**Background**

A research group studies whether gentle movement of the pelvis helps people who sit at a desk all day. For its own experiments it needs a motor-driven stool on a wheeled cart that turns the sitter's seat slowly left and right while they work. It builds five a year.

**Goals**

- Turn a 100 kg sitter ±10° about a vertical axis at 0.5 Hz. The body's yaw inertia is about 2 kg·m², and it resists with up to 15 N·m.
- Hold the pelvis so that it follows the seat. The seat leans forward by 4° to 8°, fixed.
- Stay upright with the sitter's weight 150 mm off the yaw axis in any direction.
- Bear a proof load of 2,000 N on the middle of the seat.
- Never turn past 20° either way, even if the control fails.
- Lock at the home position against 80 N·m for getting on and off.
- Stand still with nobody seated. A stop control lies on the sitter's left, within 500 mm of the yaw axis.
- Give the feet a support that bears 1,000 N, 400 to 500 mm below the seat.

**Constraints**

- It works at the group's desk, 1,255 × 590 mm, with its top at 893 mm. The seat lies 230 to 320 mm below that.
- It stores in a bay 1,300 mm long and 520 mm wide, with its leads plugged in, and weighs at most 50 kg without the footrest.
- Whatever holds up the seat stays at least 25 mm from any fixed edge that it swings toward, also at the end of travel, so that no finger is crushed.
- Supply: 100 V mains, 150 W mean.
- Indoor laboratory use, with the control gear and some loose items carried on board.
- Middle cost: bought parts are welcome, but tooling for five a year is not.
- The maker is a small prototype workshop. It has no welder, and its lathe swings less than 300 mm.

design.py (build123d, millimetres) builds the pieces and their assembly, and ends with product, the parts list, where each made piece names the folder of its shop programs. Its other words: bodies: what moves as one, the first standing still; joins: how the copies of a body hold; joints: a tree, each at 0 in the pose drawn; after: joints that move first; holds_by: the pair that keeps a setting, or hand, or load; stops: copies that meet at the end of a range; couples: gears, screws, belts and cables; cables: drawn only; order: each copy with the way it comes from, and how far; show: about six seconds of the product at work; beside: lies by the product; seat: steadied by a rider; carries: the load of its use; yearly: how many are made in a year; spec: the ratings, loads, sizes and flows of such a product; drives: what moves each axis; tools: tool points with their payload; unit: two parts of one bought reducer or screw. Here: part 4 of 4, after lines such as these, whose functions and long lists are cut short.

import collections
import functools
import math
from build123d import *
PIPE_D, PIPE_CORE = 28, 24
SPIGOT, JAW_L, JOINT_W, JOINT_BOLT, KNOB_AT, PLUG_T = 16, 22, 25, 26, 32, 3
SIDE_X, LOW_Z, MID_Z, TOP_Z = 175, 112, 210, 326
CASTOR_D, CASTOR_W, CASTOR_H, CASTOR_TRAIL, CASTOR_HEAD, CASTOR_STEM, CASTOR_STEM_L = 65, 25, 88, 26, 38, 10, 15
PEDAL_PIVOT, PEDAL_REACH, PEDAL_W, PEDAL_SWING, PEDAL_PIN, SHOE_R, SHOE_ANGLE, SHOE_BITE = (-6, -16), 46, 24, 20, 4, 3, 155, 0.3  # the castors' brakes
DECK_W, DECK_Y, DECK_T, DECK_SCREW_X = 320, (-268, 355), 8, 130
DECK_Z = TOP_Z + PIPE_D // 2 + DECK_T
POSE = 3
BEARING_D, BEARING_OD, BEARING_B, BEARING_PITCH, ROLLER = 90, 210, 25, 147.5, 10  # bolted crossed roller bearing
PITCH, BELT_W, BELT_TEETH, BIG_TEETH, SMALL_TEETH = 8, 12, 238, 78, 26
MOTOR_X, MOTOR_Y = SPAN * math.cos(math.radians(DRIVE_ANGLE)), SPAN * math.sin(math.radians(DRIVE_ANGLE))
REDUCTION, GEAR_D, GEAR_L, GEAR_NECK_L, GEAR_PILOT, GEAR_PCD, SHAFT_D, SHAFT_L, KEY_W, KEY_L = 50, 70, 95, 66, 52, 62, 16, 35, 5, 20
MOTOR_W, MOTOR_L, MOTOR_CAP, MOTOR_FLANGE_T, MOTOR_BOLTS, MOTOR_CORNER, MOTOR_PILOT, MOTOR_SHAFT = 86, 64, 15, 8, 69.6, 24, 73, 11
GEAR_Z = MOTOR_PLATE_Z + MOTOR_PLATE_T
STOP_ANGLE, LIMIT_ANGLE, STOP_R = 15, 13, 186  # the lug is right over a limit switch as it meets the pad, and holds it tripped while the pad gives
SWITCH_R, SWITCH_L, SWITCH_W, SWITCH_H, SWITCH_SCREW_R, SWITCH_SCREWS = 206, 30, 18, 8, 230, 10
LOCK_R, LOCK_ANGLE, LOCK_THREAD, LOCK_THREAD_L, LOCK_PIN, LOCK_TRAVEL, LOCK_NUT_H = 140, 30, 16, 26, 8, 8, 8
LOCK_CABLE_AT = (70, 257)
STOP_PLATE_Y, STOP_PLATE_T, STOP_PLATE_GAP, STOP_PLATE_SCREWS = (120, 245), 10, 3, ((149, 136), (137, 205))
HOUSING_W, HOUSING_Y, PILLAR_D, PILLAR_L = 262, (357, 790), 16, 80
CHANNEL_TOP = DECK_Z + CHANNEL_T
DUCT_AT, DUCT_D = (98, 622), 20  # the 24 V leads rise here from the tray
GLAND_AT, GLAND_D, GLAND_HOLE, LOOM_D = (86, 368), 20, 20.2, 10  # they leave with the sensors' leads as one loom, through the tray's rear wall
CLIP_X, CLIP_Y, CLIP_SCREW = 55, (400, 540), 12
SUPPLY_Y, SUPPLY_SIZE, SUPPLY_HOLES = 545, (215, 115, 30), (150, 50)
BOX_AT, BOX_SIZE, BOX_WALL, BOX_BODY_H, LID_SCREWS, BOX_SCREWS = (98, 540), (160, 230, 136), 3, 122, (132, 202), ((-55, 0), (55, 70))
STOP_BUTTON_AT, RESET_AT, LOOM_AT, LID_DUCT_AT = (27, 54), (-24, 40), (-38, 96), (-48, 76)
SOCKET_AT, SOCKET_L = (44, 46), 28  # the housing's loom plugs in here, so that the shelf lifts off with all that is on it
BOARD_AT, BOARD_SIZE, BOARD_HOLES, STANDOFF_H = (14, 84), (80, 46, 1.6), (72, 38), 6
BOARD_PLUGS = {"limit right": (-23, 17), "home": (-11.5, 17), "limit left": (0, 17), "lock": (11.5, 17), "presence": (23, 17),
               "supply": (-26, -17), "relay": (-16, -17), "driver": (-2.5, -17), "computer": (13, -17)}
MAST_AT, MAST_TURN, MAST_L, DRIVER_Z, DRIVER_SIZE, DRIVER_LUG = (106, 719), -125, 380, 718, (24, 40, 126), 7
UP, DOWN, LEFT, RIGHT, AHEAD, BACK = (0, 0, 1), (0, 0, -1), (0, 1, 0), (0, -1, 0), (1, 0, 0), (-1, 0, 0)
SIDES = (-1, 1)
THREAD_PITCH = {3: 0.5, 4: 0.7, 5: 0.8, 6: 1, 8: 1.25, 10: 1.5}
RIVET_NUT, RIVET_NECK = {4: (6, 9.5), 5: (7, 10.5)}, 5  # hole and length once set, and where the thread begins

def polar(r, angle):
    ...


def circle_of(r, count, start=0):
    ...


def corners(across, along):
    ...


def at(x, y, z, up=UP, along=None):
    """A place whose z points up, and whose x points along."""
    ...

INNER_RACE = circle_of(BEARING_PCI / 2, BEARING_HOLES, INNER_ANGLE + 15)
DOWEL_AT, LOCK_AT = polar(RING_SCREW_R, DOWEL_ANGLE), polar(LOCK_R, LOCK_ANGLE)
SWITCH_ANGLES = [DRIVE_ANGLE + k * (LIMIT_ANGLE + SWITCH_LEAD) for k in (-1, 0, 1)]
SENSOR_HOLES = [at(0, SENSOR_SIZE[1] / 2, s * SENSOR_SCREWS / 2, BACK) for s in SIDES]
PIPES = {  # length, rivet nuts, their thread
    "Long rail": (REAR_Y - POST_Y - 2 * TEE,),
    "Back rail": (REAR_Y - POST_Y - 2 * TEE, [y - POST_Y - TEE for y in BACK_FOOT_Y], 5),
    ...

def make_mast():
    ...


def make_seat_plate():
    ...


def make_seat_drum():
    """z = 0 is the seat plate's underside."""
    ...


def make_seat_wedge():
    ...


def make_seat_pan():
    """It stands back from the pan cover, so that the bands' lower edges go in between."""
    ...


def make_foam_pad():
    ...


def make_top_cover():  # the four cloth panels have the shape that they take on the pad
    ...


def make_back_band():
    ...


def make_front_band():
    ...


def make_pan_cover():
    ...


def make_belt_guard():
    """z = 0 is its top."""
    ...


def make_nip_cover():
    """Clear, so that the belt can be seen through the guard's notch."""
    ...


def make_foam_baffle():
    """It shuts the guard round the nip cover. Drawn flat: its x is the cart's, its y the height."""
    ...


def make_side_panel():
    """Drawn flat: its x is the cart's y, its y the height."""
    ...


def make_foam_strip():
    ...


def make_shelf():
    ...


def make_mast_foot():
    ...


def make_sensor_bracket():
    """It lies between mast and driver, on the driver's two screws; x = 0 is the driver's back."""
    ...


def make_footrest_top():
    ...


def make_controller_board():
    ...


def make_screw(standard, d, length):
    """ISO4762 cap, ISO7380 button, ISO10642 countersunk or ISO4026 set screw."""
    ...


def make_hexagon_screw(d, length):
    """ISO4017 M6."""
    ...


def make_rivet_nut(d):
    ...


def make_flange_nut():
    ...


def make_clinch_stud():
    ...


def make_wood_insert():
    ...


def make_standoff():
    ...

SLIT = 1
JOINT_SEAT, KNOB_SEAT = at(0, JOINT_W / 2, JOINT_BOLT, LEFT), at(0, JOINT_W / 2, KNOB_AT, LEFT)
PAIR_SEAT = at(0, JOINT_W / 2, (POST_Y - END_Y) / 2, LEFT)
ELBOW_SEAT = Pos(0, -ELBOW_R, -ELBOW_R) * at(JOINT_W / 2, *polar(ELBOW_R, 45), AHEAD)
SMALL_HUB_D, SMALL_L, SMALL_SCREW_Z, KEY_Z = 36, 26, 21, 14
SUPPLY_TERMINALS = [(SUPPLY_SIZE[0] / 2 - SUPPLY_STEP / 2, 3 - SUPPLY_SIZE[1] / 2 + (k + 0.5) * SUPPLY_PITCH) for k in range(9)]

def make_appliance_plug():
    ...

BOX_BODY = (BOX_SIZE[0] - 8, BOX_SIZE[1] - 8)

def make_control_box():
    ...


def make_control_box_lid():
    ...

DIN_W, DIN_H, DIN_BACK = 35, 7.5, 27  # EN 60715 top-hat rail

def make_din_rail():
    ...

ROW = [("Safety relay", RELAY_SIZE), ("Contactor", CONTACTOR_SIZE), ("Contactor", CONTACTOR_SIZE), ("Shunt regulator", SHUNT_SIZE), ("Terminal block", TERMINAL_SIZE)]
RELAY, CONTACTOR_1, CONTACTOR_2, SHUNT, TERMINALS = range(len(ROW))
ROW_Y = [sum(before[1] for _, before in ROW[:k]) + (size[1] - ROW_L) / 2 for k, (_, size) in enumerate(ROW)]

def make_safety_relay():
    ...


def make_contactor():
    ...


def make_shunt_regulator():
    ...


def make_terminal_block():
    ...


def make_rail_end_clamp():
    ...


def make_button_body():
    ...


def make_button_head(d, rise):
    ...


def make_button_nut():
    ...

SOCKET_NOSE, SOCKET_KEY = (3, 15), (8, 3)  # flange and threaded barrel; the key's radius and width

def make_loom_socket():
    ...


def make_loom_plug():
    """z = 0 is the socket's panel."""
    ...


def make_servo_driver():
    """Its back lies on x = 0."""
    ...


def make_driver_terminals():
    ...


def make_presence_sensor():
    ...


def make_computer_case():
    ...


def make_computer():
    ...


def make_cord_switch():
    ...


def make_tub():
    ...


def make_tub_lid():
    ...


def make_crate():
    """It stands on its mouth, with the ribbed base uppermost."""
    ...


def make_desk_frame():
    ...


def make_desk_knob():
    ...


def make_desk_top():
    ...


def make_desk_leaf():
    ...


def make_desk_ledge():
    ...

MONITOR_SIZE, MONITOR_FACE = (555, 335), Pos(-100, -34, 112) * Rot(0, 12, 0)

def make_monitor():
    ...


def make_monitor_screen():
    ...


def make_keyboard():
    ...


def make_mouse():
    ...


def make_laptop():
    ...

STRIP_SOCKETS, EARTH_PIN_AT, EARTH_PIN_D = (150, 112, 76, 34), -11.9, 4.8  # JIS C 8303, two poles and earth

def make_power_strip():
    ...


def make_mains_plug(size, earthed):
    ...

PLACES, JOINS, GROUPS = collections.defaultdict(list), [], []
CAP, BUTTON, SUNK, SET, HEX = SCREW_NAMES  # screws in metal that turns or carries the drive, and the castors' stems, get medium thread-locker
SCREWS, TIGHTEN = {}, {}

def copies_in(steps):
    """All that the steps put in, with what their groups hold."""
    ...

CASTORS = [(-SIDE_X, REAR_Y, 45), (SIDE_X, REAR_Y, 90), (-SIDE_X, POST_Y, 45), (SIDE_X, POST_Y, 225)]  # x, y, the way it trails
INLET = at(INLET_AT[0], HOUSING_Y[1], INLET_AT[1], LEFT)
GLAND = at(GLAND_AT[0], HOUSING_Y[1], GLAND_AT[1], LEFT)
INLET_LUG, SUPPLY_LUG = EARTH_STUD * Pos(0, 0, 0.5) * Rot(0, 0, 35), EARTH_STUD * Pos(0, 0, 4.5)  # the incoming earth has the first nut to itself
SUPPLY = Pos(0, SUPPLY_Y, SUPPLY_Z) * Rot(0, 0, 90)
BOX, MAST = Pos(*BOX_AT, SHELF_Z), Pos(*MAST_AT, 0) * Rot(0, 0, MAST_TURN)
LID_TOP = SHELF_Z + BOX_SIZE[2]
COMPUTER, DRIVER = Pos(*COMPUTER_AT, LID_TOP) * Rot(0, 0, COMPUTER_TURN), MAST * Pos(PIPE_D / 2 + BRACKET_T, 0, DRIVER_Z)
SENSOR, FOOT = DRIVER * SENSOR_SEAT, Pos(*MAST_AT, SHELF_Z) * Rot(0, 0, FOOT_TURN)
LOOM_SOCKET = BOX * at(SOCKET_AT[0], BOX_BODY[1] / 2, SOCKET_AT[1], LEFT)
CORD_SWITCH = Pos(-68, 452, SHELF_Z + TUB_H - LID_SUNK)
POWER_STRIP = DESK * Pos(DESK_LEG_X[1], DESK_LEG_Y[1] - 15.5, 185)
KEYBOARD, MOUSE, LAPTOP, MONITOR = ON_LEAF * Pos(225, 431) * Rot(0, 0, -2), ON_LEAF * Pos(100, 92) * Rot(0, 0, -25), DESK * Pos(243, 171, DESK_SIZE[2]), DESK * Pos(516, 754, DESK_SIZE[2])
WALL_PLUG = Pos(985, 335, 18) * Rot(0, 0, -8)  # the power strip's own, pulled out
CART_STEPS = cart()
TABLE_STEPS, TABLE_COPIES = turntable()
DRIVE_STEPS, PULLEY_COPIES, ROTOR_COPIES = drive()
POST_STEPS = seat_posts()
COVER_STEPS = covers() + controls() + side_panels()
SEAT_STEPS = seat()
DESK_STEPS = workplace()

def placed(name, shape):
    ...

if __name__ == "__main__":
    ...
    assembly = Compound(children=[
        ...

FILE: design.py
        *placed("Nip cover", make_nip_cover()),  # Nip cover
        *placed("Belt guard", make_belt_guard()),  # Belt guard
        *placed("Foam baffle", make_foam_baffle()),  # Foam baffle
        *placed("Foam strip", make_foam_strip()),  # Foam strip
        *placed("Shelf", make_shelf()),  # Shelf
        *placed("Mast", make_mast()),  # Mast
        *placed("Servo driver", make_servo_driver()),  # Servo driver
        *placed("Driver terminals", make_driver_terminals()),  # Driver terminals
        *placed("Mast foot", make_mast_foot()),  # Mast foot
        *placed("Rivet nut M4", make_rivet_nut(4)),  # Rivet nut M4
        *placed("Presence sensor", make_presence_sensor()),  # Presence sensor
        *placed("Sensor bracket", make_sensor_bracket()),  # Sensor bracket
        *placed("Control box", make_control_box()),  # Control box
        *placed("Loom socket", make_loom_socket()),  # Loom socket
        *placed("Loom plug", make_loom_plug()),  # Loom plug
        *placed("DIN rail", make_din_rail()),  # DIN rail
        *placed("Stop button body", make_button_body()),  # Stop button body
        *placed("Stop button head", make_button_head(40, 32)),  # Stop button head
        *placed("Button nut", make_button_nut()),  # Button nut
        *placed("Reset button body", make_button_body()),  # Reset button body
        *placed("Reset button head", make_button_head(18, 14)),  # Reset button head
        *placed("Safety relay", make_safety_relay()),  # Safety relay
        *placed("Contactor", make_contactor()),  # Contactor
        *placed("Shunt regulator", make_shunt_regulator()),  # Shunt regulator
        *placed("Terminal block", make_terminal_block()),  # Terminal block
        *placed("Rail end clamp", make_rail_end_clamp()),  # Rail end clamp
        *placed("Control box lid", make_control_box_lid()),  # Control box lid
        *placed("Standoff", make_standoff()),  # Standoff
        *placed("Controller board", make_controller_board()),  # Controller board
        *placed("Computer case", make_computer_case()),  # Computer case
        *placed("Computer", make_computer()),  # Computer
        *placed("Tub", make_tub()),  # Tub
        *placed("Tub lid", make_tub_lid()),  # Tub lid
        *placed("Cord switch", make_cord_switch()),  # Cord switch
        *placed("Appliance plug", make_appliance_plug()),  # Appliance plug
        *placed("Side panel", make_side_panel()),  # Side panel
        *placed("Seat pan", make_seat_pan()),  # Seat pan
        *placed("Foam pad", make_foam_pad()),  # Foam pad
        *placed("Top cover", make_top_cover()),  # Top cover
        *placed("Back band", make_back_band()),  # Back band
        *placed("Front band", make_front_band()),  # Front band
        *placed("Pan cover", make_pan_cover()),  # Pan cover
        *placed("Wood insert", make_wood_insert()),  # Wood insert
        *placed("Seat plate", make_seat_plate()),  # Seat plate
        *placed("Seat drum", make_seat_drum()),  # Seat drum
        *placed("Seat wedge", make_seat_wedge()),  # Seat wedge
        *placed("Desk frame", make_desk_frame()),  # Desk frame
        *placed("Desk top", make_desk_top()),  # Desk top
        *placed("Desk leaf", make_desk_leaf()),  # Desk leaf
        *placed("Desk ledge", make_desk_ledge()),  # Desk ledge
        *placed("Desk knob", make_desk_knob()),  # Desk knob
        *placed("Monitor", make_monitor()),  # Monitor
        *placed("Monitor screen", make_monitor_screen()),  # Monitor screen
        *placed("Crate", make_crate()),  # Crate
        *placed("Power strip", make_power_strip()),  # Power strip
        *placed("Footrest top", make_footrest_top()),  # Footrest top
        *placed("Clinch stud", make_clinch_stud()),  # Clinch stud
        *placed("Flange nut", make_flange_nut()),  # Flange nut
        *placed("Keyboard", make_keyboard()),  # Keyboard
        *placed("Mouse", make_mouse()),  # Mouse
        *placed("Laptop", make_laptop()),  # Laptop
        *placed("Mains plug", make_mains_plug((24, 30, 28), True)),  # Mains plug
        *placed("Mains adapter", make_mains_plug((36, 62, 46), False)),  # Mains adapter
        *placed("Countersunk screw M3x10", make_screw(SUNK, 3, 10)),  # Countersunk screw M3x10
        *placed("Countersunk screw M5x16", make_screw(SUNK, 5, 16)),  # Countersunk screw M5x16
        *placed("Countersunk screw M5x20", make_screw(SUNK, 5, 20)),  # Countersunk screw M5x20
        *placed("Countersunk screw M6x20", make_screw(SUNK, 6, 20)),  # Countersunk screw M6x20
        *placed("Countersunk screw M6x30", make_screw(SUNK, 6, 30)),  # Countersunk screw M6x30
        *placed("Countersunk screw M6x35", make_screw(SUNK, 6, 35)),  # Countersunk screw M6x35
        *placed("Countersunk screw M6x50", make_screw(SUNK, 6, 50)),  # Countersunk screw M6x50
        *placed("Countersunk screw M8x25", make_screw(SUNK, 8, 25)),  # Countersunk screw M8x25
        *placed("Hexagon screw M6x20", make_hexagon_screw(6, 20)),  # Hexagon screw M6x20
        *placed("Set screw M4x25", make_screw(SET, 4, 25)),  # Set screw M4x25
        *placed("Set screw M5x10", make_screw(SET, 5, 10)),  # Set screw M5x10
        *placed("Set screw M6x20", make_screw(SET, 6, 20)),  # Set screw M6x20
        *placed("Set screw M6x25", make_screw(SET, 6, 25)),  # Set screw M6x25
        *placed("Set screw M8x8", make_screw(SET, 8, 8)),  # Set screw M8x8
        *placed("Cap screw M3x16", make_screw(CAP, 3, 16)),  # Cap screw M3x16
        *placed("Cap screw M4x12", make_screw(CAP, 4, 12)),  # Cap screw M4x12
        *placed("Cap screw M4x16", make_screw(CAP, 4, 16)),  # Cap screw M4x16
        *placed("Cap screw M5x12", make_screw(CAP, 5, 12)),  # Cap screw M5x12
        *placed("Cap screw M5x16", make_screw(CAP, 5, 16)),  # Cap screw M5x16
        *placed("Cap screw M5x20", make_screw(CAP, 5, 20)),  # Cap screw M5x20
        *placed("Cap screw M6x10", make_screw(CAP, 6, 10)),  # Cap screw M6x10
        *placed("Cap screw M8x25", make_screw(CAP, 8, 25)),  # Cap screw M8x25
        *placed("Cap screw M8x130", make_screw(CAP, 8, 130)),  # Cap screw M8x130
        *placed("Button screw M3x5", make_screw(BUTTON, 3, 5)),  # Button screw M3x5
        *placed("Button screw M3x8", make_screw(BUTTON, 3, 8)),  # Button screw M3x8
        *placed("Button screw M4x5", make_screw(BUTTON, 4, 5)),  # Button screw M4x5
        *placed("Button screw M4x8", make_screw(BUTTON, 4, 8)),  # Button screw M4x8
        *placed("Button screw M4x10", make_screw(BUTTON, 4, 10)),  # Button screw M4x10
        *placed("Button screw M4x12", make_screw(BUTTON, 4, 12)),  # Button screw M4x12
        *placed("Button screw M4x16", make_screw(BUTTON, 4, 16)),  # Button screw M4x16
        *placed("Button screw M4x30", make_screw(BUTTON, 4, 30)),  # Button screw M4x30
        *placed("Button screw M5x25", make_screw(BUTTON, 5, 25)),  # Button screw M5x25
        *placed("Button screw M6x10", make_screw(BUTTON, 6, 10)),  # Button screw M6x10
        *placed("Button screw M6x16", make_screw(BUTTON, 6, 16)),  # Button screw M6x16
    ])

def made(name, material, finish):
    return {name: {"folder": name.lower().replace(" ", "_"), "material": material, "finish": finish}}


def bought(name, sold_as, material, finish, grams, **more):
    return {name: {"bought": sold_as, "material": material, "finish": finish, "grams": grams, **more}}


def thread(male, d, start, end, pitch=None):
    return {"male": male, "d": d, "pitch": pitch or THREAD_PITCH[d], "from": list(start), "to": list(end)}


def far_half(seat, d):
    return thread(False, d, *[[round(v, 3) for v in (seat * Pos(0, 0, -depth)).position] for depth in ((JOINT_W + SLIT) / 2, JOINT_W - 1.5)])


def tapped(d, points, z0, z1):
    return [thread(False, d, (x, y, z0), (x, y, z1)) for x, y in points]


AL, SHEET_AL, STEEL, ZINC = "aluminium 6061-T6", "aluminium 5052-H32", "mild steel S235", "zinc steel"
BRIGHT, WHITE, BLACK, RED = "aluminium", "#f2f2ee plastic", "#26282b plastic", "#f04438 fabric"
BEARING = "bolted crossed roller bearing 90 x 210 x 25, static 76.8 kN"
MOTOR = "brushless servo motor 24 V 100 W, 0.32 N m at 3000 rpm, with encoder"
REDUCER = "planetary reducer 70 mm, 50:1, 16 mm keyed shaft, 1050 N radial"
CASTOR = "swivel castor 65 x 25, polyurethane tyre, with a brake on wheel and swivel, stem M10 x 15, 120 kg"
LOCK = "index plunger M16x1.5, pin 8, travel 8, with rest position and position sensor, PNP"
STOP_BUTTON, RESET_BUTTON = "one-piece emergency stop button for a 22 mm hole, mushroom 40, 2 NC, 24 V 3 A", "one-piece push button for a 22 mm hole, 1 NO, 24 V 3 A"
SERVO_DRIVER, SMALL_COMPUTER = "servo driver 24 V 12 A, RS-485, two limit inputs, with plug-in terminals", "single-board computer 5 V 3 A in a clear case"
BOUGHT_DESK, BOUGHT_MONITOR = "height-adjustable desk 1255 x 590 with tilting leaf", "monitor 24 inch with stand"
BUTTON_THREAD = [thread(True, 22, (0, 0, 0), (0, 0, -13), 1.5)]

PIECES = {}
for entry in [
    *[made(name, "aluminium 6063-T6", BRIGHT) for name in PIPES],
    *[made(name, AL, BRIGHT) for name in ("Tie bar", "Back foot", "Seat drum", "Deck", "Hub", "Turning disc", "Output pulley", "Upper ring", "Centre post", "Seat post", "Post head", "Seat plate",
                                          "Stop plate", "Stop block", "Pillar", "Motor pillar", "Motor plate", "Shelf", "Mast foot")],
    made("Fixed ring", "aluminium 7075-T6", BRIGHT), made("Stop lug", STEEL, ZINC), made("Stop pad", "rubber NBR", "black rubber"),
    made("Seat wedge", "acetal (POM)", BLACK), made("Seat pan", "plywood", "plywood"), made("Foam pad", "foam", "#e8e0c0 foam"),
    *[made(name, "fabric", RED) for name in ("Top cover", "Back band", "Front band", "Pan cover")],
    *[made(name, SHEET_AL, BRIGHT) for name in ("Drive channel", "Supply tray", "Supply hatch", "Screw cover")], made("Belt guard", SHEET_AL, "white paint"),
    made("Side panel", "acrylic", "#eef0f2 plastic"), made("Nip cover", "acrylic", "clear"), made("Nip skirt", "acetal (POM)", BLACK),
    *[made(name, "foam", "black foam") for name in ("Foam strip", "Foam baffle", "Foam collar")], made("Label plate", "ABS", "#f4f2e6 plastic"),
    made("Footrest top", SHEET_AL, "#9a9c9c paint"), made("Sensor bracket", "PETG", WHITE), made("Front cord hook", "PETG", "#1688d0 plastic"), made("Back cord hook", "PETG", "#1688d0 plastic"),
    made("Controller board", "FR4", "green"),
    bought("Tee joint", "tee joint for 28 mm ribbed pipe", "aluminium A380", BRIGHT, 40, threads=[far_half(JOINT_SEAT, 5)]),
    bought("Deck joint", "long tee joint with M5 boss for 28 mm ribbed pipe", "aluminium A380", BRIGHT, 56,
           threads=[far_half(JOINT_SEAT, 5), thread(False, 5, (0, PIPE_D / 2, SIDE_X - DECK_SCREW_X), (0, 2.5, SIDE_X - DECK_SCREW_X))]),
    bought("Knob joint", "long tee joint, tapped M6, for 28 mm ribbed pipe", "aluminium A380", BRIGHT, 56, threads=[far_half(KNOB_SEAT, 6)]),
    bought("Clamp knob", "star knob 34 with M6 x 25 stud", "PA6", BLACK, 20, threads=[thread(True, 6, (0, 0, 0), (0, 0, -JOINT_W))]),
    bought("Elbow joint", "elbow joint for 28 mm ribbed pipe", "aluminium A380", BRIGHT, 60, threads=[far_half(ELBOW_SEAT, 5)]),
    {"Joint bolt": {"bought": "ISO4762 M5x20", "finish": ZINC}},
    bought("Cross clamp", "cross clamp for 28 mm ribbed pipe", "aluminium A380", BRIGHT, 26),
    bought("Parallel clamp", "parallel clamp for two 28 mm ribbed pipes", "aluminium A380", BRIGHT, 36, threads=[far_half(PAIR_SEAT, 5)]),
    *[bought(f"Rivet nut M{d}", f"knurled blind rivet nut M{d}, small countersunk head, grip 2 to 4", STEEL, ZINC, 0.3 * d, threads=tapped(d, [(0, 0)], -RIVET_NECK, -length))
      for d, (_, length) in RIVET_NUT.items()],
    bought("Pipe cap", "end cap for 28 mm ribbed pipe", "PP", "#c9cbcc plastic", 3),
    bought("Insert M6", "knock-in threaded insert M6 for 28 mm ribbed pipe", "aluminium A380", BRIGHT, 20, threads=tapped(6, [(0, 0)], PLUG_T, -18)),
    bought("Insert M10", "knock-in threaded insert M10 for 28 mm ribbed pipe", "zinc", ZINC, 45, threads=tapped(10, [(0, 0)], PLUG_T, -20)),
    bought("Castor head", CASTOR, STEEL, ZINC, 50, threads=[thread(True, CASTOR_STEM, (0, 0, 0), (0, 0, CASTOR_STEM_L))]),
    bought("Castor fork", CASTOR, STEEL, ZINC, 105), bought("Castor wheel", CASTOR, "TPE", "black rubber", 75), bought("Castor pedal", CASTOR, STEEL, "blackened steel", 45),
    bought("Bearing outer ring", BEARING, "bearing steel 100Cr6", "steel", 3041),
    bought("Bearing inner ring", BEARING, "bearing steel 100Cr6", "steel", 1859, threads=tapped(8, INNER_RACE, BEARING_B, 0)),
    bought("Lock body", LOCK, STEEL, "blackened steel", 40, threads=[thread(True, LOCK_THREAD, (0, 0, 0), (0, 0, -LOCK_THREAD_L), 1.5)]), bought("Lock pin", LOCK, STEEL, BLACK, 35),
    bought("Proximity switch", "flat inductive proximity switch 24 V 10 mA, 5 mm range, PNP, normally closed, three-wire lead", "PBT-GF30", BLACK, 20),
    bought("Belt", f"timing belt HTD {BELT_TEETH * PITCH}-8M-{BELT_W}, endless polyurethane with steel cords, slit to width, 1000 N", "TPE", "black rubber", 150),
    bought("Drive pulley", "timing pulley HTD 8M, 26 teeth, cut to width from pulley stock, flanged, bore 16 with keyway", AL, BRIGHT, 160,
           threads=[thread(False, 5, (0, SMALL_HUB_D / 2, SMALL_SCREW_Z), (0, SHAFT_D / 2, SMALL_SCREW_Z))]),
    bought("Key", "parallel key DIN6885 A 5 x 5 x 20, steel C45", "steel C45", "bright steel", 3.71),
    bought("Reducer housing", REDUCER, AL, BRIGHT, 750, threads=tapped(5, circle_of(GEAR_PCD / 2, 4, 45), 0, 10) + tapped(5, corners(MOTOR_BOLTS, MOTOR_BOLTS), GEAR_L, GEAR_L - 12)),
    bought("Reducer output", REDUCER, "alloy steel 42CrMo4", "steel", 650), bought("Reducer input", REDUCER, "alloy steel 42CrMo4", "steel", 100, threads=[thread(False, 4, (9.5, -SLIT / 2, 78), (9.5, -11, 78))]),
    bought("Motor housing", MOTOR, "aluminium A380", "#b9bcc0 paint", 330), bought("Motor stator", MOTOR, "electrical steel M400-50A", "steel", 600),
    bought("Motor rotor", MOTOR, "steel C45", "steel", 350), bought("Motor encoder", MOTOR, "aluminium A380", "#b9bcc0 paint", 110),
    bought("Power supply", "enclosed power supply 24 V 350 W, 14.6 A, 215 x 115 x 30", SHEET_AL, BRIGHT, 760, threads=tapped(4, corners(*SUPPLY_HOLES), 0, 4)),
    bought("Mains inlet", "IEC appliance inlet with switch and fuse, C14, 10 A, screwed", "PA6 V0", BLACK, 28),
    bought("Appliance plug", "appliance plug IEC C13, 10 A, moulded on its cord", "PVC", BLACK, 25),
    bought("Earth lug", "ring terminal M4, 1.5 mm2", "copper", "tin", 1),
    bought("Grommet 3 mm", "push-in cable grommet, hole 20, bore 15, panel 3", "rubber", "black rubber", 2),
    bought("Cable gland", "cable gland M20 x 1.5, cable 7 to 13 mm, nylon", "PA6", "grey plastic", 13, threads=[thread(True, GLAND_D, (0, 0, 0), (0, 0, -8), 1.5)]),
    bought("Gland nut", "locknut M20 x 1.5 for cable glands, nylon", "PA6", "grey plastic", 2, threads=[thread(False, GLAND_D, (0, 0, 0), (0, 0, 6), 1.5)]),
    bought("Deck grommet", "push-in cable grommet, hole 10, bore 5, panel 8", "rubber", "black rubber", 1),
    *[bought(name, f"grooved pin 6 x {length}, one end grooved", "free-cutting steel 11SMnPb30", "bright steel", round(0.22 * length, 1)) for name, length in (("Dowel", 28), ("Lug pin", 16), ("Seat pin", 36))],
    bought("Cable clip", "P-clip 8 mm, nylon", "PA6", WHITE, 1),
    bought("Control box", "plastic enclosure 160 x 230 x 136, base", "ABS V0", WHITE, 420, threads=tapped(4, corners(*LID_SCREWS), BOX_BODY_H, BOX_BODY_H - 14)),
    bought("Control box lid", "plastic enclosure 160 x 230 x 136, lid", "ABS V0", WHITE, 170),
    bought("DIN rail", "DIN rail 35 x 7.5, 134 long", STEEL, ZINC, 40),
    bought("Rail end clamp", "end clamp for DIN rail 35", "PA6 V0", "grey plastic", 10),
    bought("Safety relay", "two-channel safety relay 24 V 2 W, clips on DIN rail", "PA6 V0", "yellow plastic", 190),
    bought("Contactor", "slim contactor, coil 24 V 2 W, contact 24 V 20 A and a mirror contact, clips on DIN rail", "PA6 V0", "grey plastic", 130),
    bought("Shunt regulator", "shunt regulator for 24 V servo drives, clamps at 27 V, with its braking resistor, 200 W peak, 10 W mean, clips on DIN rail", "PA6 V0", "grey plastic", 110),
    bought("Loom socket", "keyed circular panel socket for a 22 mm hole, 2 pins of 20 A and 12 of 3 A", "PA6 V0", BLACK, 25, threads=[*BUTTON_THREAD, thread(True, 22, (0, 0, SOCKET_NOSE[0]), (0, 0, SOCKET_NOSE[1]), 1.5)]),
    bought("Loom plug", "keyed circular cable plug with coupling ring, 2 pins of 20 A and 12 of 3 A", "PA6 V0", BLACK, 35, threads=[thread(False, 22, (0, 0, SOCKET_NOSE[1] - 10), (0, 0, SOCKET_NOSE[1]), 1.5)]),
    bought("Terminal block", "terminal block, 4 ways, 20 A, with a 12 A and a 2 A fuse, clips on DIN rail", "PA6 V0", "grey plastic", 45),
    bought("Stop button body", STOP_BUTTON, "PA6", "yellow plastic", 18, threads=BUTTON_THREAD), bought("Stop button head", STOP_BUTTON, "PA6", "red plastic", 16),
    bought("Reset button body", RESET_BUTTON, "PA6", BLACK, 14, threads=BUTTON_THREAD), bought("Reset button head", RESET_BUTTON, "PA6", "blue plastic", 4),
    bought("Button nut", "ring nut M22x1.5 for 22 mm buttons and sockets", "PA6", BLACK, 2, threads=[thread(False, 22, (0, 0, 0), (0, 0, -6), 1.5)]),
    bought("Servo driver", SERVO_DRIVER, "PC-ABS V0", WHITE, 150), bought("Driver terminals", SERVO_DRIVER, "PA6 V0", "#a9cba0 plastic", 20),
    bought("Presence sensor", "infrared presence sensor 24 V 15 mA, range set to 800 mm, PNP, on while it sees someone, three-wire lead", "ABS", "#f0ecb4 plastic", 12,
           threads=[thread(False, 3, hole.position, (hole * Pos(0, 0, -6)).position) for hole in SENSOR_HOLES]),
    bought("Standoff", "hexagon standoff M3 x 6, male and female, brass", "brass C360", "brass", 1.3,
           threads=[thread(True, 3, (0, 0, 0), (0, 0, -6)), *tapped(3, [(0, 0)], STANDOFF_H, STANDOFF_H - 4.5)]),
    bought("Computer case", SMALL_COMPUTER, "acrylic", "clear", 45), bought("Computer", SMALL_COMPUTER, "FR4", "#55595a plastic", 65),
    bought("Cord switch", "in-line cord switch 5 V 3 A", "ABS", BLACK, 30),
    bought("Wood insert", "knock-in nut for wood M6, knurled barrel 9 x 14, flange 19", STEEL, ZINC, 6, threads=tapped(6, [(0, 0)], -14, 1.2)),
    bought("Toothed washer", "toothed lock washer DIN6797 A 4.3", "spring steel", ZINC, 0.1),
    bought("Tub", "storage tub 200 x 268 x 118", "PP", "#a98548 plastic", 160), bought("Tub lid", "lid for storage tub 200 x 268", "PP", "#b8986a plastic", 85),
    bought("Crate", "stacking crate 515 x 330 x 160", "PP", "#ece21c plastic", 1150),
    bought("Flange nut", "flange nut M5, smooth, class 8, zinc plated, DIN 6923", STEEL, ZINC, 2.1, threads=[thread(False, 5, (0, 0, 0), (0, 0, 5))]),
    bought("Desk frame", BOUGHT_DESK, STEEL, "#f4f2ea paint", 7200), bought("Desk top", BOUGHT_DESK, "MDF", "#fbf3c8 plastic", 4000),
    bought("Desk leaf", BOUGHT_DESK, "MDF", "#fbf3c8 plastic", 3500), bought("Desk ledge", BOUGHT_DESK, "ABS", "#dddcd6 plastic", 40), bought("Desk knob", BOUGHT_DESK, "PA6", "#a9aaa6 plastic", 15),
    bought("Monitor", BOUGHT_MONITOR, "ABS", BLACK, 3200), bought("Monitor screen", BOUGHT_MONITOR, "glass", "#9cc878 plastic", 500),
    bought("Keyboard", "wireless keyboard 460 x 145", "ABS", "#6c7074 plastic", 480), bought("Mouse", "wireless mouse", "ABS", "#4a4d50 plastic", 85),
    bought("Laptop", "laptop computer 13 inch", "PC-ABS", "#7c7f82 plastic", 1250),
    bought("Power strip", "power strip, 4 earthed sockets, 125 V 15 A", "PC V0", WHITE, 190),
    bought("Mains plug", "mains plug, two flat pins and earth pin, 125 V 15 A", "PVC", BLACK, 28), bought("Mains adapter", "plug-in adapter 5 V 3 A", "PC V0", BLACK, 90),
    *[{name: {"bought": standard}} for name, standard in {**SCREWS, "Nut M3": "ISO4032 M3", "Nut M4": "ISO4032 M4", "Lock nut": "ISO4035 M16x1.5", "Washer M5": "ISO7089 M5", "Washer M6": "ISO7089 M6", "Clinch nut": "CLINCH M4",
                                                        "Clinch stud": "STUD M5x30"}.items()],
]:
    PIECES.update(entry)
PIECES["Deck"]["threads"] = [thread(False, LOCK_THREAD, (*LOCK_AT, 0), (*LOCK_AT, DECK_T), 1.5)]

CASTOR_BODIES, CASTOR_JOINTS, CASTOR_STOPS = {}, [], []  # all four pedals are trodden down before anyone sits, and lifted to move the cart
for k, (x, y, turn) in enumerate(CASTORS, 1):
    head, fork, wheel, pedal = (f"Castor {part}-{k}" for part in ("head", "fork", "wheel", "pedal"))
    CASTOR_BODIES |= {f"fork {k}": [fork], f"wheel {k}": [wheel], f"pedal {k}": [pedal]}
    axle, pivot, across, lifted = polar(CASTOR_TRAIL, turn), polar(PEDAL_PIVOT[0], turn), [*polar(1, turn + 90), 0], {f"brake {k}": PEDAL_SWING}
    CASTOR_JOINTS += [{"name": f"swivel {k}", "type": "hinge", "on": "frame", "moves": f"fork {k}", "at": [x, y, CASTOR_H], "axis": UP, "after": lifted, "holds_by": [pedal, head]},
                      {"name": f"roll {k}", "type": "hinge", "on": f"fork {k}", "moves": f"wheel {k}", "at": [x + axle[0], y + axle[1], CASTOR_D / 2], "axis": across, "after": lifted, "holds_by": [pedal, wheel]},
                      {"name": f"brake {k}", "type": "hinge", "on": f"fork {k}", "moves": f"pedal {k}", "at": [x + pivot[0], y + pivot[1], CASTOR_H + PEDAL_PIVOT[1]], "axis": across,
                       "range": [0, PEDAL_SWING], "holds_by": [pedal, fork]}]
    CASTOR_STOPS.append({"joint": f"brake {k}", "at": PEDAL_SWING, "between": [pedal, fork]})


def cable(d, finish, *points):
    """A smooth run through the points; no cable crosses a joint."""
    points = [Vector(p) for p in points]
    legs = [(b - a).normalized() for a, b in zip(points, points[1:])]
    ways = [legs[0], *[(a + b).normalized() for a, b in zip(legs, legs[1:])], legs[-1]]
    return {"d": d, "finish": finish, "through": [["frame", [round(v, 1) for v in p], [round(v, 2) for v in way]] for p, way in zip(points, ways)]}


def lead(where, point, way, length=8):
    """A terminal on a placed piece, and a point straight out from it."""
    return [(where * Pos(Vector(point) + Vector(way) * k)).position for k in (0, length)]


def terminal(device, side, offset):
    size = ROW[device][1]
    return lead(BOX, (side * (size[0] - 12) / 2, ROW_Y[device] + offset, BOX_WALL + DIN_H + size[2] - 12), UP)


def jumper(d, finish, start, end, crown):
    """A wire that arches from one terminal to another, at the height crown."""
    (a, over_a), (b, over_b) = start, end
    rise = min((b.X - a.X) ** 2 + (b.Y - a.Y) ** 2, 40 ** 2) ** 0.5 / 2
    shoulders = [Vector(p.X, p.Y, crown - rise) for p in (a, b)]
    middle = (shoulders[0] + shoulders[1]) / 2 + Vector(0, 0, rise)
    return cable(d, finish, a, *[p for p in (over_a, shoulders[0]) if p.Z >= over_a.Z], middle, *[p for p in (shoulders[1], over_b) if p.Z >= over_b.Z], b)


def socket_pin(lane):
    return lead(LOOM_SOCKET, (*polar(5, 60 * lane), -SOCKET_L), DOWN, 5)


def into_gland(lane):
    dx, dz = polar(3, 60 * lane)
    return [(GLAND_AT[0] + dx, HOUSING_Y[1] + y, GLAND_AT[1] + dz) for y in (-30, -10, 20)]


def board_plug(name, rise):
    return lead(BOX * Pos(*BOARD_AT, BOX_SIZE[2] + STANDOFF_H + BOARD_SIZE[2]), (*BOARD_PLUGS[name], 7), UP, rise)


def through_duct(centre, lane, *heights):
    """Six cables share a grommet, each in its own lane."""
    x, y = polar(4.2, 60 * lane)
    return [(centre[0] + x, centre[1] + y, z) for z in heights]


def over_to_board(name, lane):
    duct = through_duct((BOX_AT[0] + LID_DUCT_AT[0], BOX_AT[1] + LID_DUCT_AT[1]), lane, LID_TOP - 20, LID_TOP + 8, LID_TOP + 30)
    plug = board_plug(name, 16)
    crown = (Vector(duct[-1]) + plug[1]) / 2
    return [*duct, crown + Vector(0, 0, (Vector(duct[-1]) - plug[1]).length / 2), *plug[::-1]]


def switch_cable(k, colour, *start):
    dx, dz = corners(2.6, 2.6)[k]
    clips = [(CLIP_X + dx, y + s * 15, CHANNEL_TOP + 5.2 + dz) for y in CLIP_Y for s in SIDES]
    return cable(2.4, colour, *start, *clips, (78 + dx, 610, CHANNEL_TOP + 7 + dz), (84 + dx, 700, CHANNEL_TOP + 9 + dz), *into_gland(k + 2))


def supply_terminal(k):
    return lead(SUPPLY, (*SUPPLY_TERMINALS[k], SUPPLY_SIZE[2] - 10.5), UP)


def socket_lead(k, length=48):
    return lead(POWER_STRIP, (0, -26 - length, STRIP_SOCKETS[k]), RIGHT, 12)


def button_tabs(x, z):
    return lead(BOX * at(x, -BOX_BODY[1] / 2, z, RIGHT), (4, 4, -45), DOWN, 2)


CORD, EARTH_WIRE = "black rubber", "#8fb82a plastic"
SENSOR_LEADS = {"limit right": "black plastic", "home": "orange plastic", "limit left": "yellow plastic", "lock": "white plastic"}
# Rails: mains 100 V, 1.5 A, by an earthed cord and the inlet's T 6.3 A fuse and switch to the supply, set to 115 V; its earth goes by way of the tray's stud;
#   24 V, 14.6 A, from the supply through the housing's loom and its plug to the fused terminals, and from there by 2 A to the safety relay and the controller board;
#   24 V, 10 A peak, by 12 A through both contactors in series, past the shunt regulator and through the white loom to the servo driver; 0 V is never switched;
#   3.3 V, 0.5 A, made on the board; 5 V, 3 A, from the adapter to the computer. The supply's five wires have loops, which let its hatch down.
# Motor: three phases by the thick black cable, its encoder by the thin one, both plugged into the servo driver. It has no brake, and there is no fan but the supply's own.
#   The shunt regulator, on the driver's side of the contactors, burns what the motor gives back (8 J at most), and keeps the rail under 27 V.
# Stop button: two channels to the safety relay, which drops both contactors. Their mirror contacts lie in the reset button's loop, so that a welded one bars the restart.
#   One contact of the relay reports to the board.
# Home and limit switches, the lock's sensor and the presence sensor: one three-wire lead each, to the board's inputs. The board commands the driver by RS-485,
#   and passes both limit signals by wire to the driver's own limit inputs, which brake it at once; a broken lead reads as a limit.
# The driver holds the motor to 10 A, which is 60 N m at the seat, and to 35 degrees a second, with or without a sitter: from there it stops within 1 degree, and has 2.
#   The presence sensor only lets the seat run. With no sitter seen, or with its lead broken, the seat stands still.
CABLES = [
    cable(2.4, "brown plastic", *lead(INLET, (14, -4, -32), DOWN), (-18, 734, 324), (40, 734, 332), (78, 714, 334), (52, 690, 334), (0, 676, 328), (-22, 658, 314), *supply_terminal(8)[::-1]),
    cable(2.4, "blue plastic", *lead(INLET, (14, 4, -32), DOWN), (-14, 736, 306), (44, 738, 312), (84, 716, 316), (56, 690, 320), (8, 676, 320), (-12, 658, 310), *supply_terminal(7)[::-1]),
    cable(2.4, EARTH_WIRE, *lead(INLET, (-11.5, 0, -32), DOWN), (-56, 738, 300), (-48, 726, 284), (-52, 714, 273), *lead(INLET_LUG, (19, 0, 2.2), AHEAD)[::-1]),
    cable(2.4, EARTH_WIRE, *lead(SUPPLY_LUG, (19, 0, 2.2), AHEAD), (-10, 712, 280), (50, 740, 284), (92, 720, 290), (66, 692, 298), (18, 674, 308), (-2, 656, 306), *supply_terminal(6)[::-1]),
    *[cable(2.8, colour, *supply_terminal(k), (x, 628, 312), (x + 10, 560, 316), (72, 516 + 8 * lane, 314), (100, 540, 310), (98, 600, 312), *through_duct(DUCT_AT, lane, 334, 352),
            (97, 638 + 4 * lane, 365 + 3 * lane), (92, 700, 366 + 3 * lane), *into_gland(lane))
      for colour, k, lane, x in (("red plastic", 0, 0, 50), ("black plastic", 3, 1, 22))],
    cable(LOOM_D, CORD, *lead(GLAND, (0, 0, 20), UP, 14), (92, 858, 386), (110, 868, 436), (132, 836, 490), (142, 770, 510), *lead(LOOM_SOCKET, (0, 0, SOCKET_NOSE[1] + 48), UP, 20)[::-1]),
    *[cable(2.8, colour, *socket_pin(lane), (138, 604, 518), (127, 592 - 5 * lane, 532), (118, 586 - 5 * lane, 526), *terminal(TERMINALS, 1, 7.5 - 5 * lane)[::-1])
      for lane, colour in enumerate(("red plastic", "black plastic"))],
    *[cable(2.4, colour, *socket_pin(k + 2), (136, 604 + k, 524), (116, 604 + k, 544), (72, 610 + k, 548), *over_to_board(name, k + 1)) for k, (name, colour) in enumerate(SENSOR_LEADS.items())],
    jumper(2.8, "red plastic", terminal(TERMINALS, 1, -2.5), terminal(CONTACTOR_1, 1, 5.8), 572),
    jumper(2.8, "red plastic", terminal(CONTACTOR_1, -1, 5.8), terminal(CONTACTOR_2, -1, 5.8), 545),
    jumper(2.8, "red plastic", terminal(CONTACTOR_2, 1, 5.8), terminal(SHUNT, 1, 5.8), 545),
    jumper(2.8, "black plastic", terminal(TERMINALS, -1, -2.5), terminal(SHUNT, -1, 0), 556),
    jumper(3, "grey plastic", terminal(TERMINALS, 1, -7.5), terminal(RELAY, 1, 2.8), 592),
    jumper(3, "grey plastic", terminal(RELAY, -1, 8.4), terminal(CONTACTOR_1, -1, 0), 584),
    jumper(3, "grey plastic", terminal(RELAY, 1, 8.4), terminal(CONTACTOR_2, 1, 0), 588),
    cable(4, "grey plastic", *button_tabs(*STOP_BUTTON_AT), (134, 484, 533), (141, 474, 566), (141, 482, 584), (141, 494, 583), *terminal(RELAY, 1, -2.8)[::-1]),
    cable(4, "grey plastic", *button_tabs(*RESET_AT), (72, 484, 520), (55, 476, 564), (55, 481, 582), (55, 490, 581), *terminal(RELAY, -1, -8.4)[::-1]),
    cable(3, "red plastic", *terminal(TERMINALS, -1, 7.5), (68, 600, 545), *over_to_board("supply", 0)),
    cable(2.4, "white plastic", *terminal(RELAY, -1, 2.8), (48, 521, 583), (44, 560, 566), (49, 598, 564), *over_to_board("relay", 5)),
    cable(6, "grey plastic", *terminal(SHUNT, -1, 5.8), (60, 572, 549), (60, 594, 560), *lead(BOX, (LOOM_AT[0], BOX_BODY[1] / 2 - 30, LOOM_AT[1]), LEFT, 25)),
    cable(13, "white plastic", *lead(BOX, (LOOM_AT[0], BOX_BODY[1] / 2 - 5, LOOM_AT[1]), LEFT, 6), (52, 682, 576), (36, 696, 618), (28, 699, 660), (35, 688, 706), (54, 675, 756)),
    *[cable(2.4, colour, (54 + dx, 675, 756), (57 + dx, 672, 768), *lead(DRIVER, (DRIVER_SIZE[0] + 9, -11, z), AHEAD, 4)[::-1]) for colour, dx, z in (("red plastic", -2, 86), ("black plastic", 2, 76))],
    cable(10, CORD, *lead(DRIVER, (12, -DRIVER_SIZE[1] / 2 + 2, 104), (0, -0.5, -1), 14), (66, 711, 772), (66, 708, 730), (80, 701, 669), (102, 694, 621), (128, 700, 588), (146, 724, 556),
          (134, 748, 536), (MOTOR_X + MOTOR_W / 2 + 20, MOTOR_Y + 8, 532), (MOTOR_X + MOTOR_W / 2, MOTOR_Y + 8, 532)),
    cable(5, CORD, *lead(DRIVER, (12, DRIVER_SIZE[1] / 2 - 1, 24), (-0.3, 0.3, -1), 14), (126, 722, 690), (118, 742, 620), (110, 746, 585), (MOTOR_X + MOTOR_W / 2 + 10, MOTOR_Y, 570), (MOTOR_X + MOTOR_W / 2, MOTOR_Y, 570)),
    cable(2, "#d8d070 plastic", *lead(SENSOR, (7, 12, -13), DOWN), (116, 670, 747), (118, 657, 706), (128, 644, 672), *board_plug("presence", 20)[::-1]),
    cable(2, "#9a7ab0 plastic", *lead(DRIVER, (DRIVER_SIZE[0] + 9, 6, 52), AHEAD, 4), (80, 664, 752), (104, 650, 704), (110, 616, 672), *board_plug("driver", 20)[::-1]),
    cable(2, "yellow plastic", *board_plug("computer", 16), (116, 598, 642), (109, 587, 630), *lead(COMPUTER, (12, 26.5, 14), LEFT)[::-1]),
    *[switch_cable(k, colour, *lead(Rot(0, 0, angle), (SWITCH_R + SWITCH_L, 0, DECK_Z + STOP_PLATE_T + SWITCH_H / 2), AHEAD, 16), (polar(300, angle)[0] * 0.6 + 12, 310, CHANNEL_TOP + 6))
      for k, (colour, angle) in enumerate(zip(SENSOR_LEADS.values(), SWITCH_ANGLES))],
    switch_cable(3, SENSOR_LEADS["lock"], *lead(Pos(*LOCK_AT, 0), (0, 9.5, 328), LEFT, 4), (118, 100, 310), (110, 125, 304), (78, 225, 310),
                 (*LOCK_CABLE_AT, 334), (*LOCK_CABLE_AT, 350), (69, 272, 361), (64, 330, 358)),
    cable(7, CORD, *lead(INLET, (-13.5, 0, 56), UP, 10), (-42, 892, 284), (30, 940, 210), (140, 1020, 80), (260, 1090, 6), (420, 1090, 4), (600, 990, 4), (700, 790, 4), (756, 540, 4), (800, 400, 30), (784, 312, 140), (792, 296, 246), (772, 302, 322), *socket_lead(0)[::-1]),
    cable(5, CORD, *lead(MONITOR * MONITOR_FACE, (55, -50, 50), DOWN), (790, -117, 945), (830, -160, 912), (848, -260, 902), (862, -312, 870), (860, -324, 681), (860, -316, 585), (860, -292, 547),
          (860, -243, 495), (860, -217, 455), (860, -242, 409), (860, -240, 369), (860, -188, 334), (875, -122, 295), (960, -56, 150), (995, 30, 30), (975, 120, 4), (930, 220, 4),
          (840, 290, 12), (805, 305, 110), (800, 300, 205), (782, 304, 272), *socket_lead(1)[::-1]),
    cable(4, CORD, *lead(LAPTOP, (90, 152.5, 8), LEFT), (610, -350, 897), (700, -334, 900), (724, -400, 903), (722, -458, 910), (722, -486, 890), (722, -486, 840), (722, -400, 760), (730, -300, 840), (731, -222, 780),
          (735, -205, 588), (740, -218, 497), (760, -198, 355), (815, -150, 200), (880, -70, 110), (935, 20, 26), (930, 110, 3), (880, 200, 3), (800, 270, 30), (775, 300, 150), (762, 304, 232), *socket_lead(2)[::-1]),  # the laptop's adapter is left out
    cable(7, CORD, *lead(POWER_STRIP, (0, -13, 0), DOWN, 30), (765, 400, 50), (810, 320, 12), (870, 230, 11), (915, 180, 11), (958, 188, 11), (972, 235, 14), *lead(WALL_PLUG, (0, -48, 0), RIGHT)[::-1]),
    cable(4, CORD, *socket_lead(3, 80), (770, 300, 150), (790, 440, 200), (770, 470, 600), (700, 475, 840), (520, 474, 858), (417, 474, 819), (372, 478, 786), (326, 482, 745), (240, 466, 734), (184, 460, 709),
          (176, 456, 655), (159, 446, 616), (120, 422, 607), (60, 412, 598), (18, 420, 592), *lead(CORD_SWITCH, (56, 0, 8), AHEAD, 20)[::-1]),
    cable(4, CORD, *lead(CORD_SWITCH, (-56, 0, 8), BACK, 12), (-179, 424, 590), (-179, 398, 574), (-132, 390, 542), (-61, 390, 506), (8, 392, 484), (80, 396, 510), (109, 405, 561), (129, 420, 600),
          (145, 470, 608), *lead(COMPUTER, (28, -30, 9.5), RIGHT, 12)[::-1]),
    cable(4, CORD, *lead(COMPUTER, (8, -30, 9.5), RIGHT, 12), (156, 468, 608), (152, 418, 596), (160, 398, 545), (240, 440, 496), (348, 520, 500), (411, 520, 511), (501, 520, 542), (581, 520, 593), (636, 520, 679),
          (690, 512, 770), (702, 492, 880), (704, 462, 901), (712, 380, 897), (770, 255, 897), (740, 130, 918), (735, 22, 985), *lead(MONITOR * MONITOR_FACE, (55, 60, 50), DOWN)[::-1]),
]

product = {
    "name": "Seat-yaw exercise stool",
    "yearly": 5,
    "pieces": PIECES,
    "bodies": {"frame": [], "seat": TABLE_COPIES + copies_in(POST_STEPS + SEAT_STEPS), "small pulley": PULLEY_COPIES, "rotor": ROTOR_COPIES,
               "lock pin": ["Lock pin-1"], **CASTOR_BODIES},
    "joins": JOINS,
    "joints": [
        {"name": "yaw", "type": "hinge", "on": "frame", "moves": "seat", "at": [0, 0, DECK_Z], "axis": UP, "range": [-STOP_ANGLE - POSE, STOP_ANGLE - POSE]},
        {"name": "small pulley", "type": "hinge", "on": "frame", "moves": "small pulley", "at": [MOTOR_X, MOTOR_Y, GEAR_Z], "axis": UP},
        {"name": "rotor", "type": "hinge", "on": "frame", "moves": "rotor", "at": [MOTOR_X, MOTOR_Y, GEAR_Z + GEAR_L], "axis": UP},
        {"name": "lock", "type": "slide", "on": "frame", "moves": "lock pin", "at": [*LOCK_AT, DECK_Z], "axis": UP, "range": [0, LOCK_TRAVEL], "after": {"yaw": -POSE},
         "holds_by": ["Lock body-1", "Lock pin-1"]},
        *CASTOR_JOINTS],
    "stops": [{"joint": "yaw", "at": s * STOP_ANGLE - POSE, "between": ["Stop lug-1", f"Stop pad-{k}"]} for k, s in enumerate(SIDES, 1)] + CASTOR_STOPS,
    "couples": [{"follows": "small pulley", "drive": "yaw", "between": ["Drive pulley-1", "Output pulley-1"], "belt": "Belt-1"},
                {"follows": "rotor", "drive": "small pulley", "ratio": REDUCTION, "between": ["Reducer input-1", "Reducer output-1"], "unit": True}],
    "drives": [{"joint": "yaw", "by": ["Motor stator-1", "Motor rotor-1"], "rated": 33, "peak": 60, "speed": 120, "brake": False}],
    "tools": [{"on": "Foam pad-1", "at": [-30, 0, 615], "payload_kg": 100}],
    "cables": CABLES,
    "order": GROUPS + CART_STEPS + TABLE_STEPS + DRIVE_STEPS + POST_STEPS + COVER_STEPS + SEAT_STEPS + DESK_STEPS,
    "show": [{"move": {"yaw": angle - POSE}, "seconds": 1} for angle in (10, -10, 10, -10, 10, POSE)],
    "carries": [{"on": ["Seat pan-1"], "newtons": 2000}, {"on": ["Footrest top-1"], "newtons": 1000}],
    "beside": copies_in(DESK_STEPS),
    "spec": {"grams": 42400, "volts": 100, "watts": 150},
}
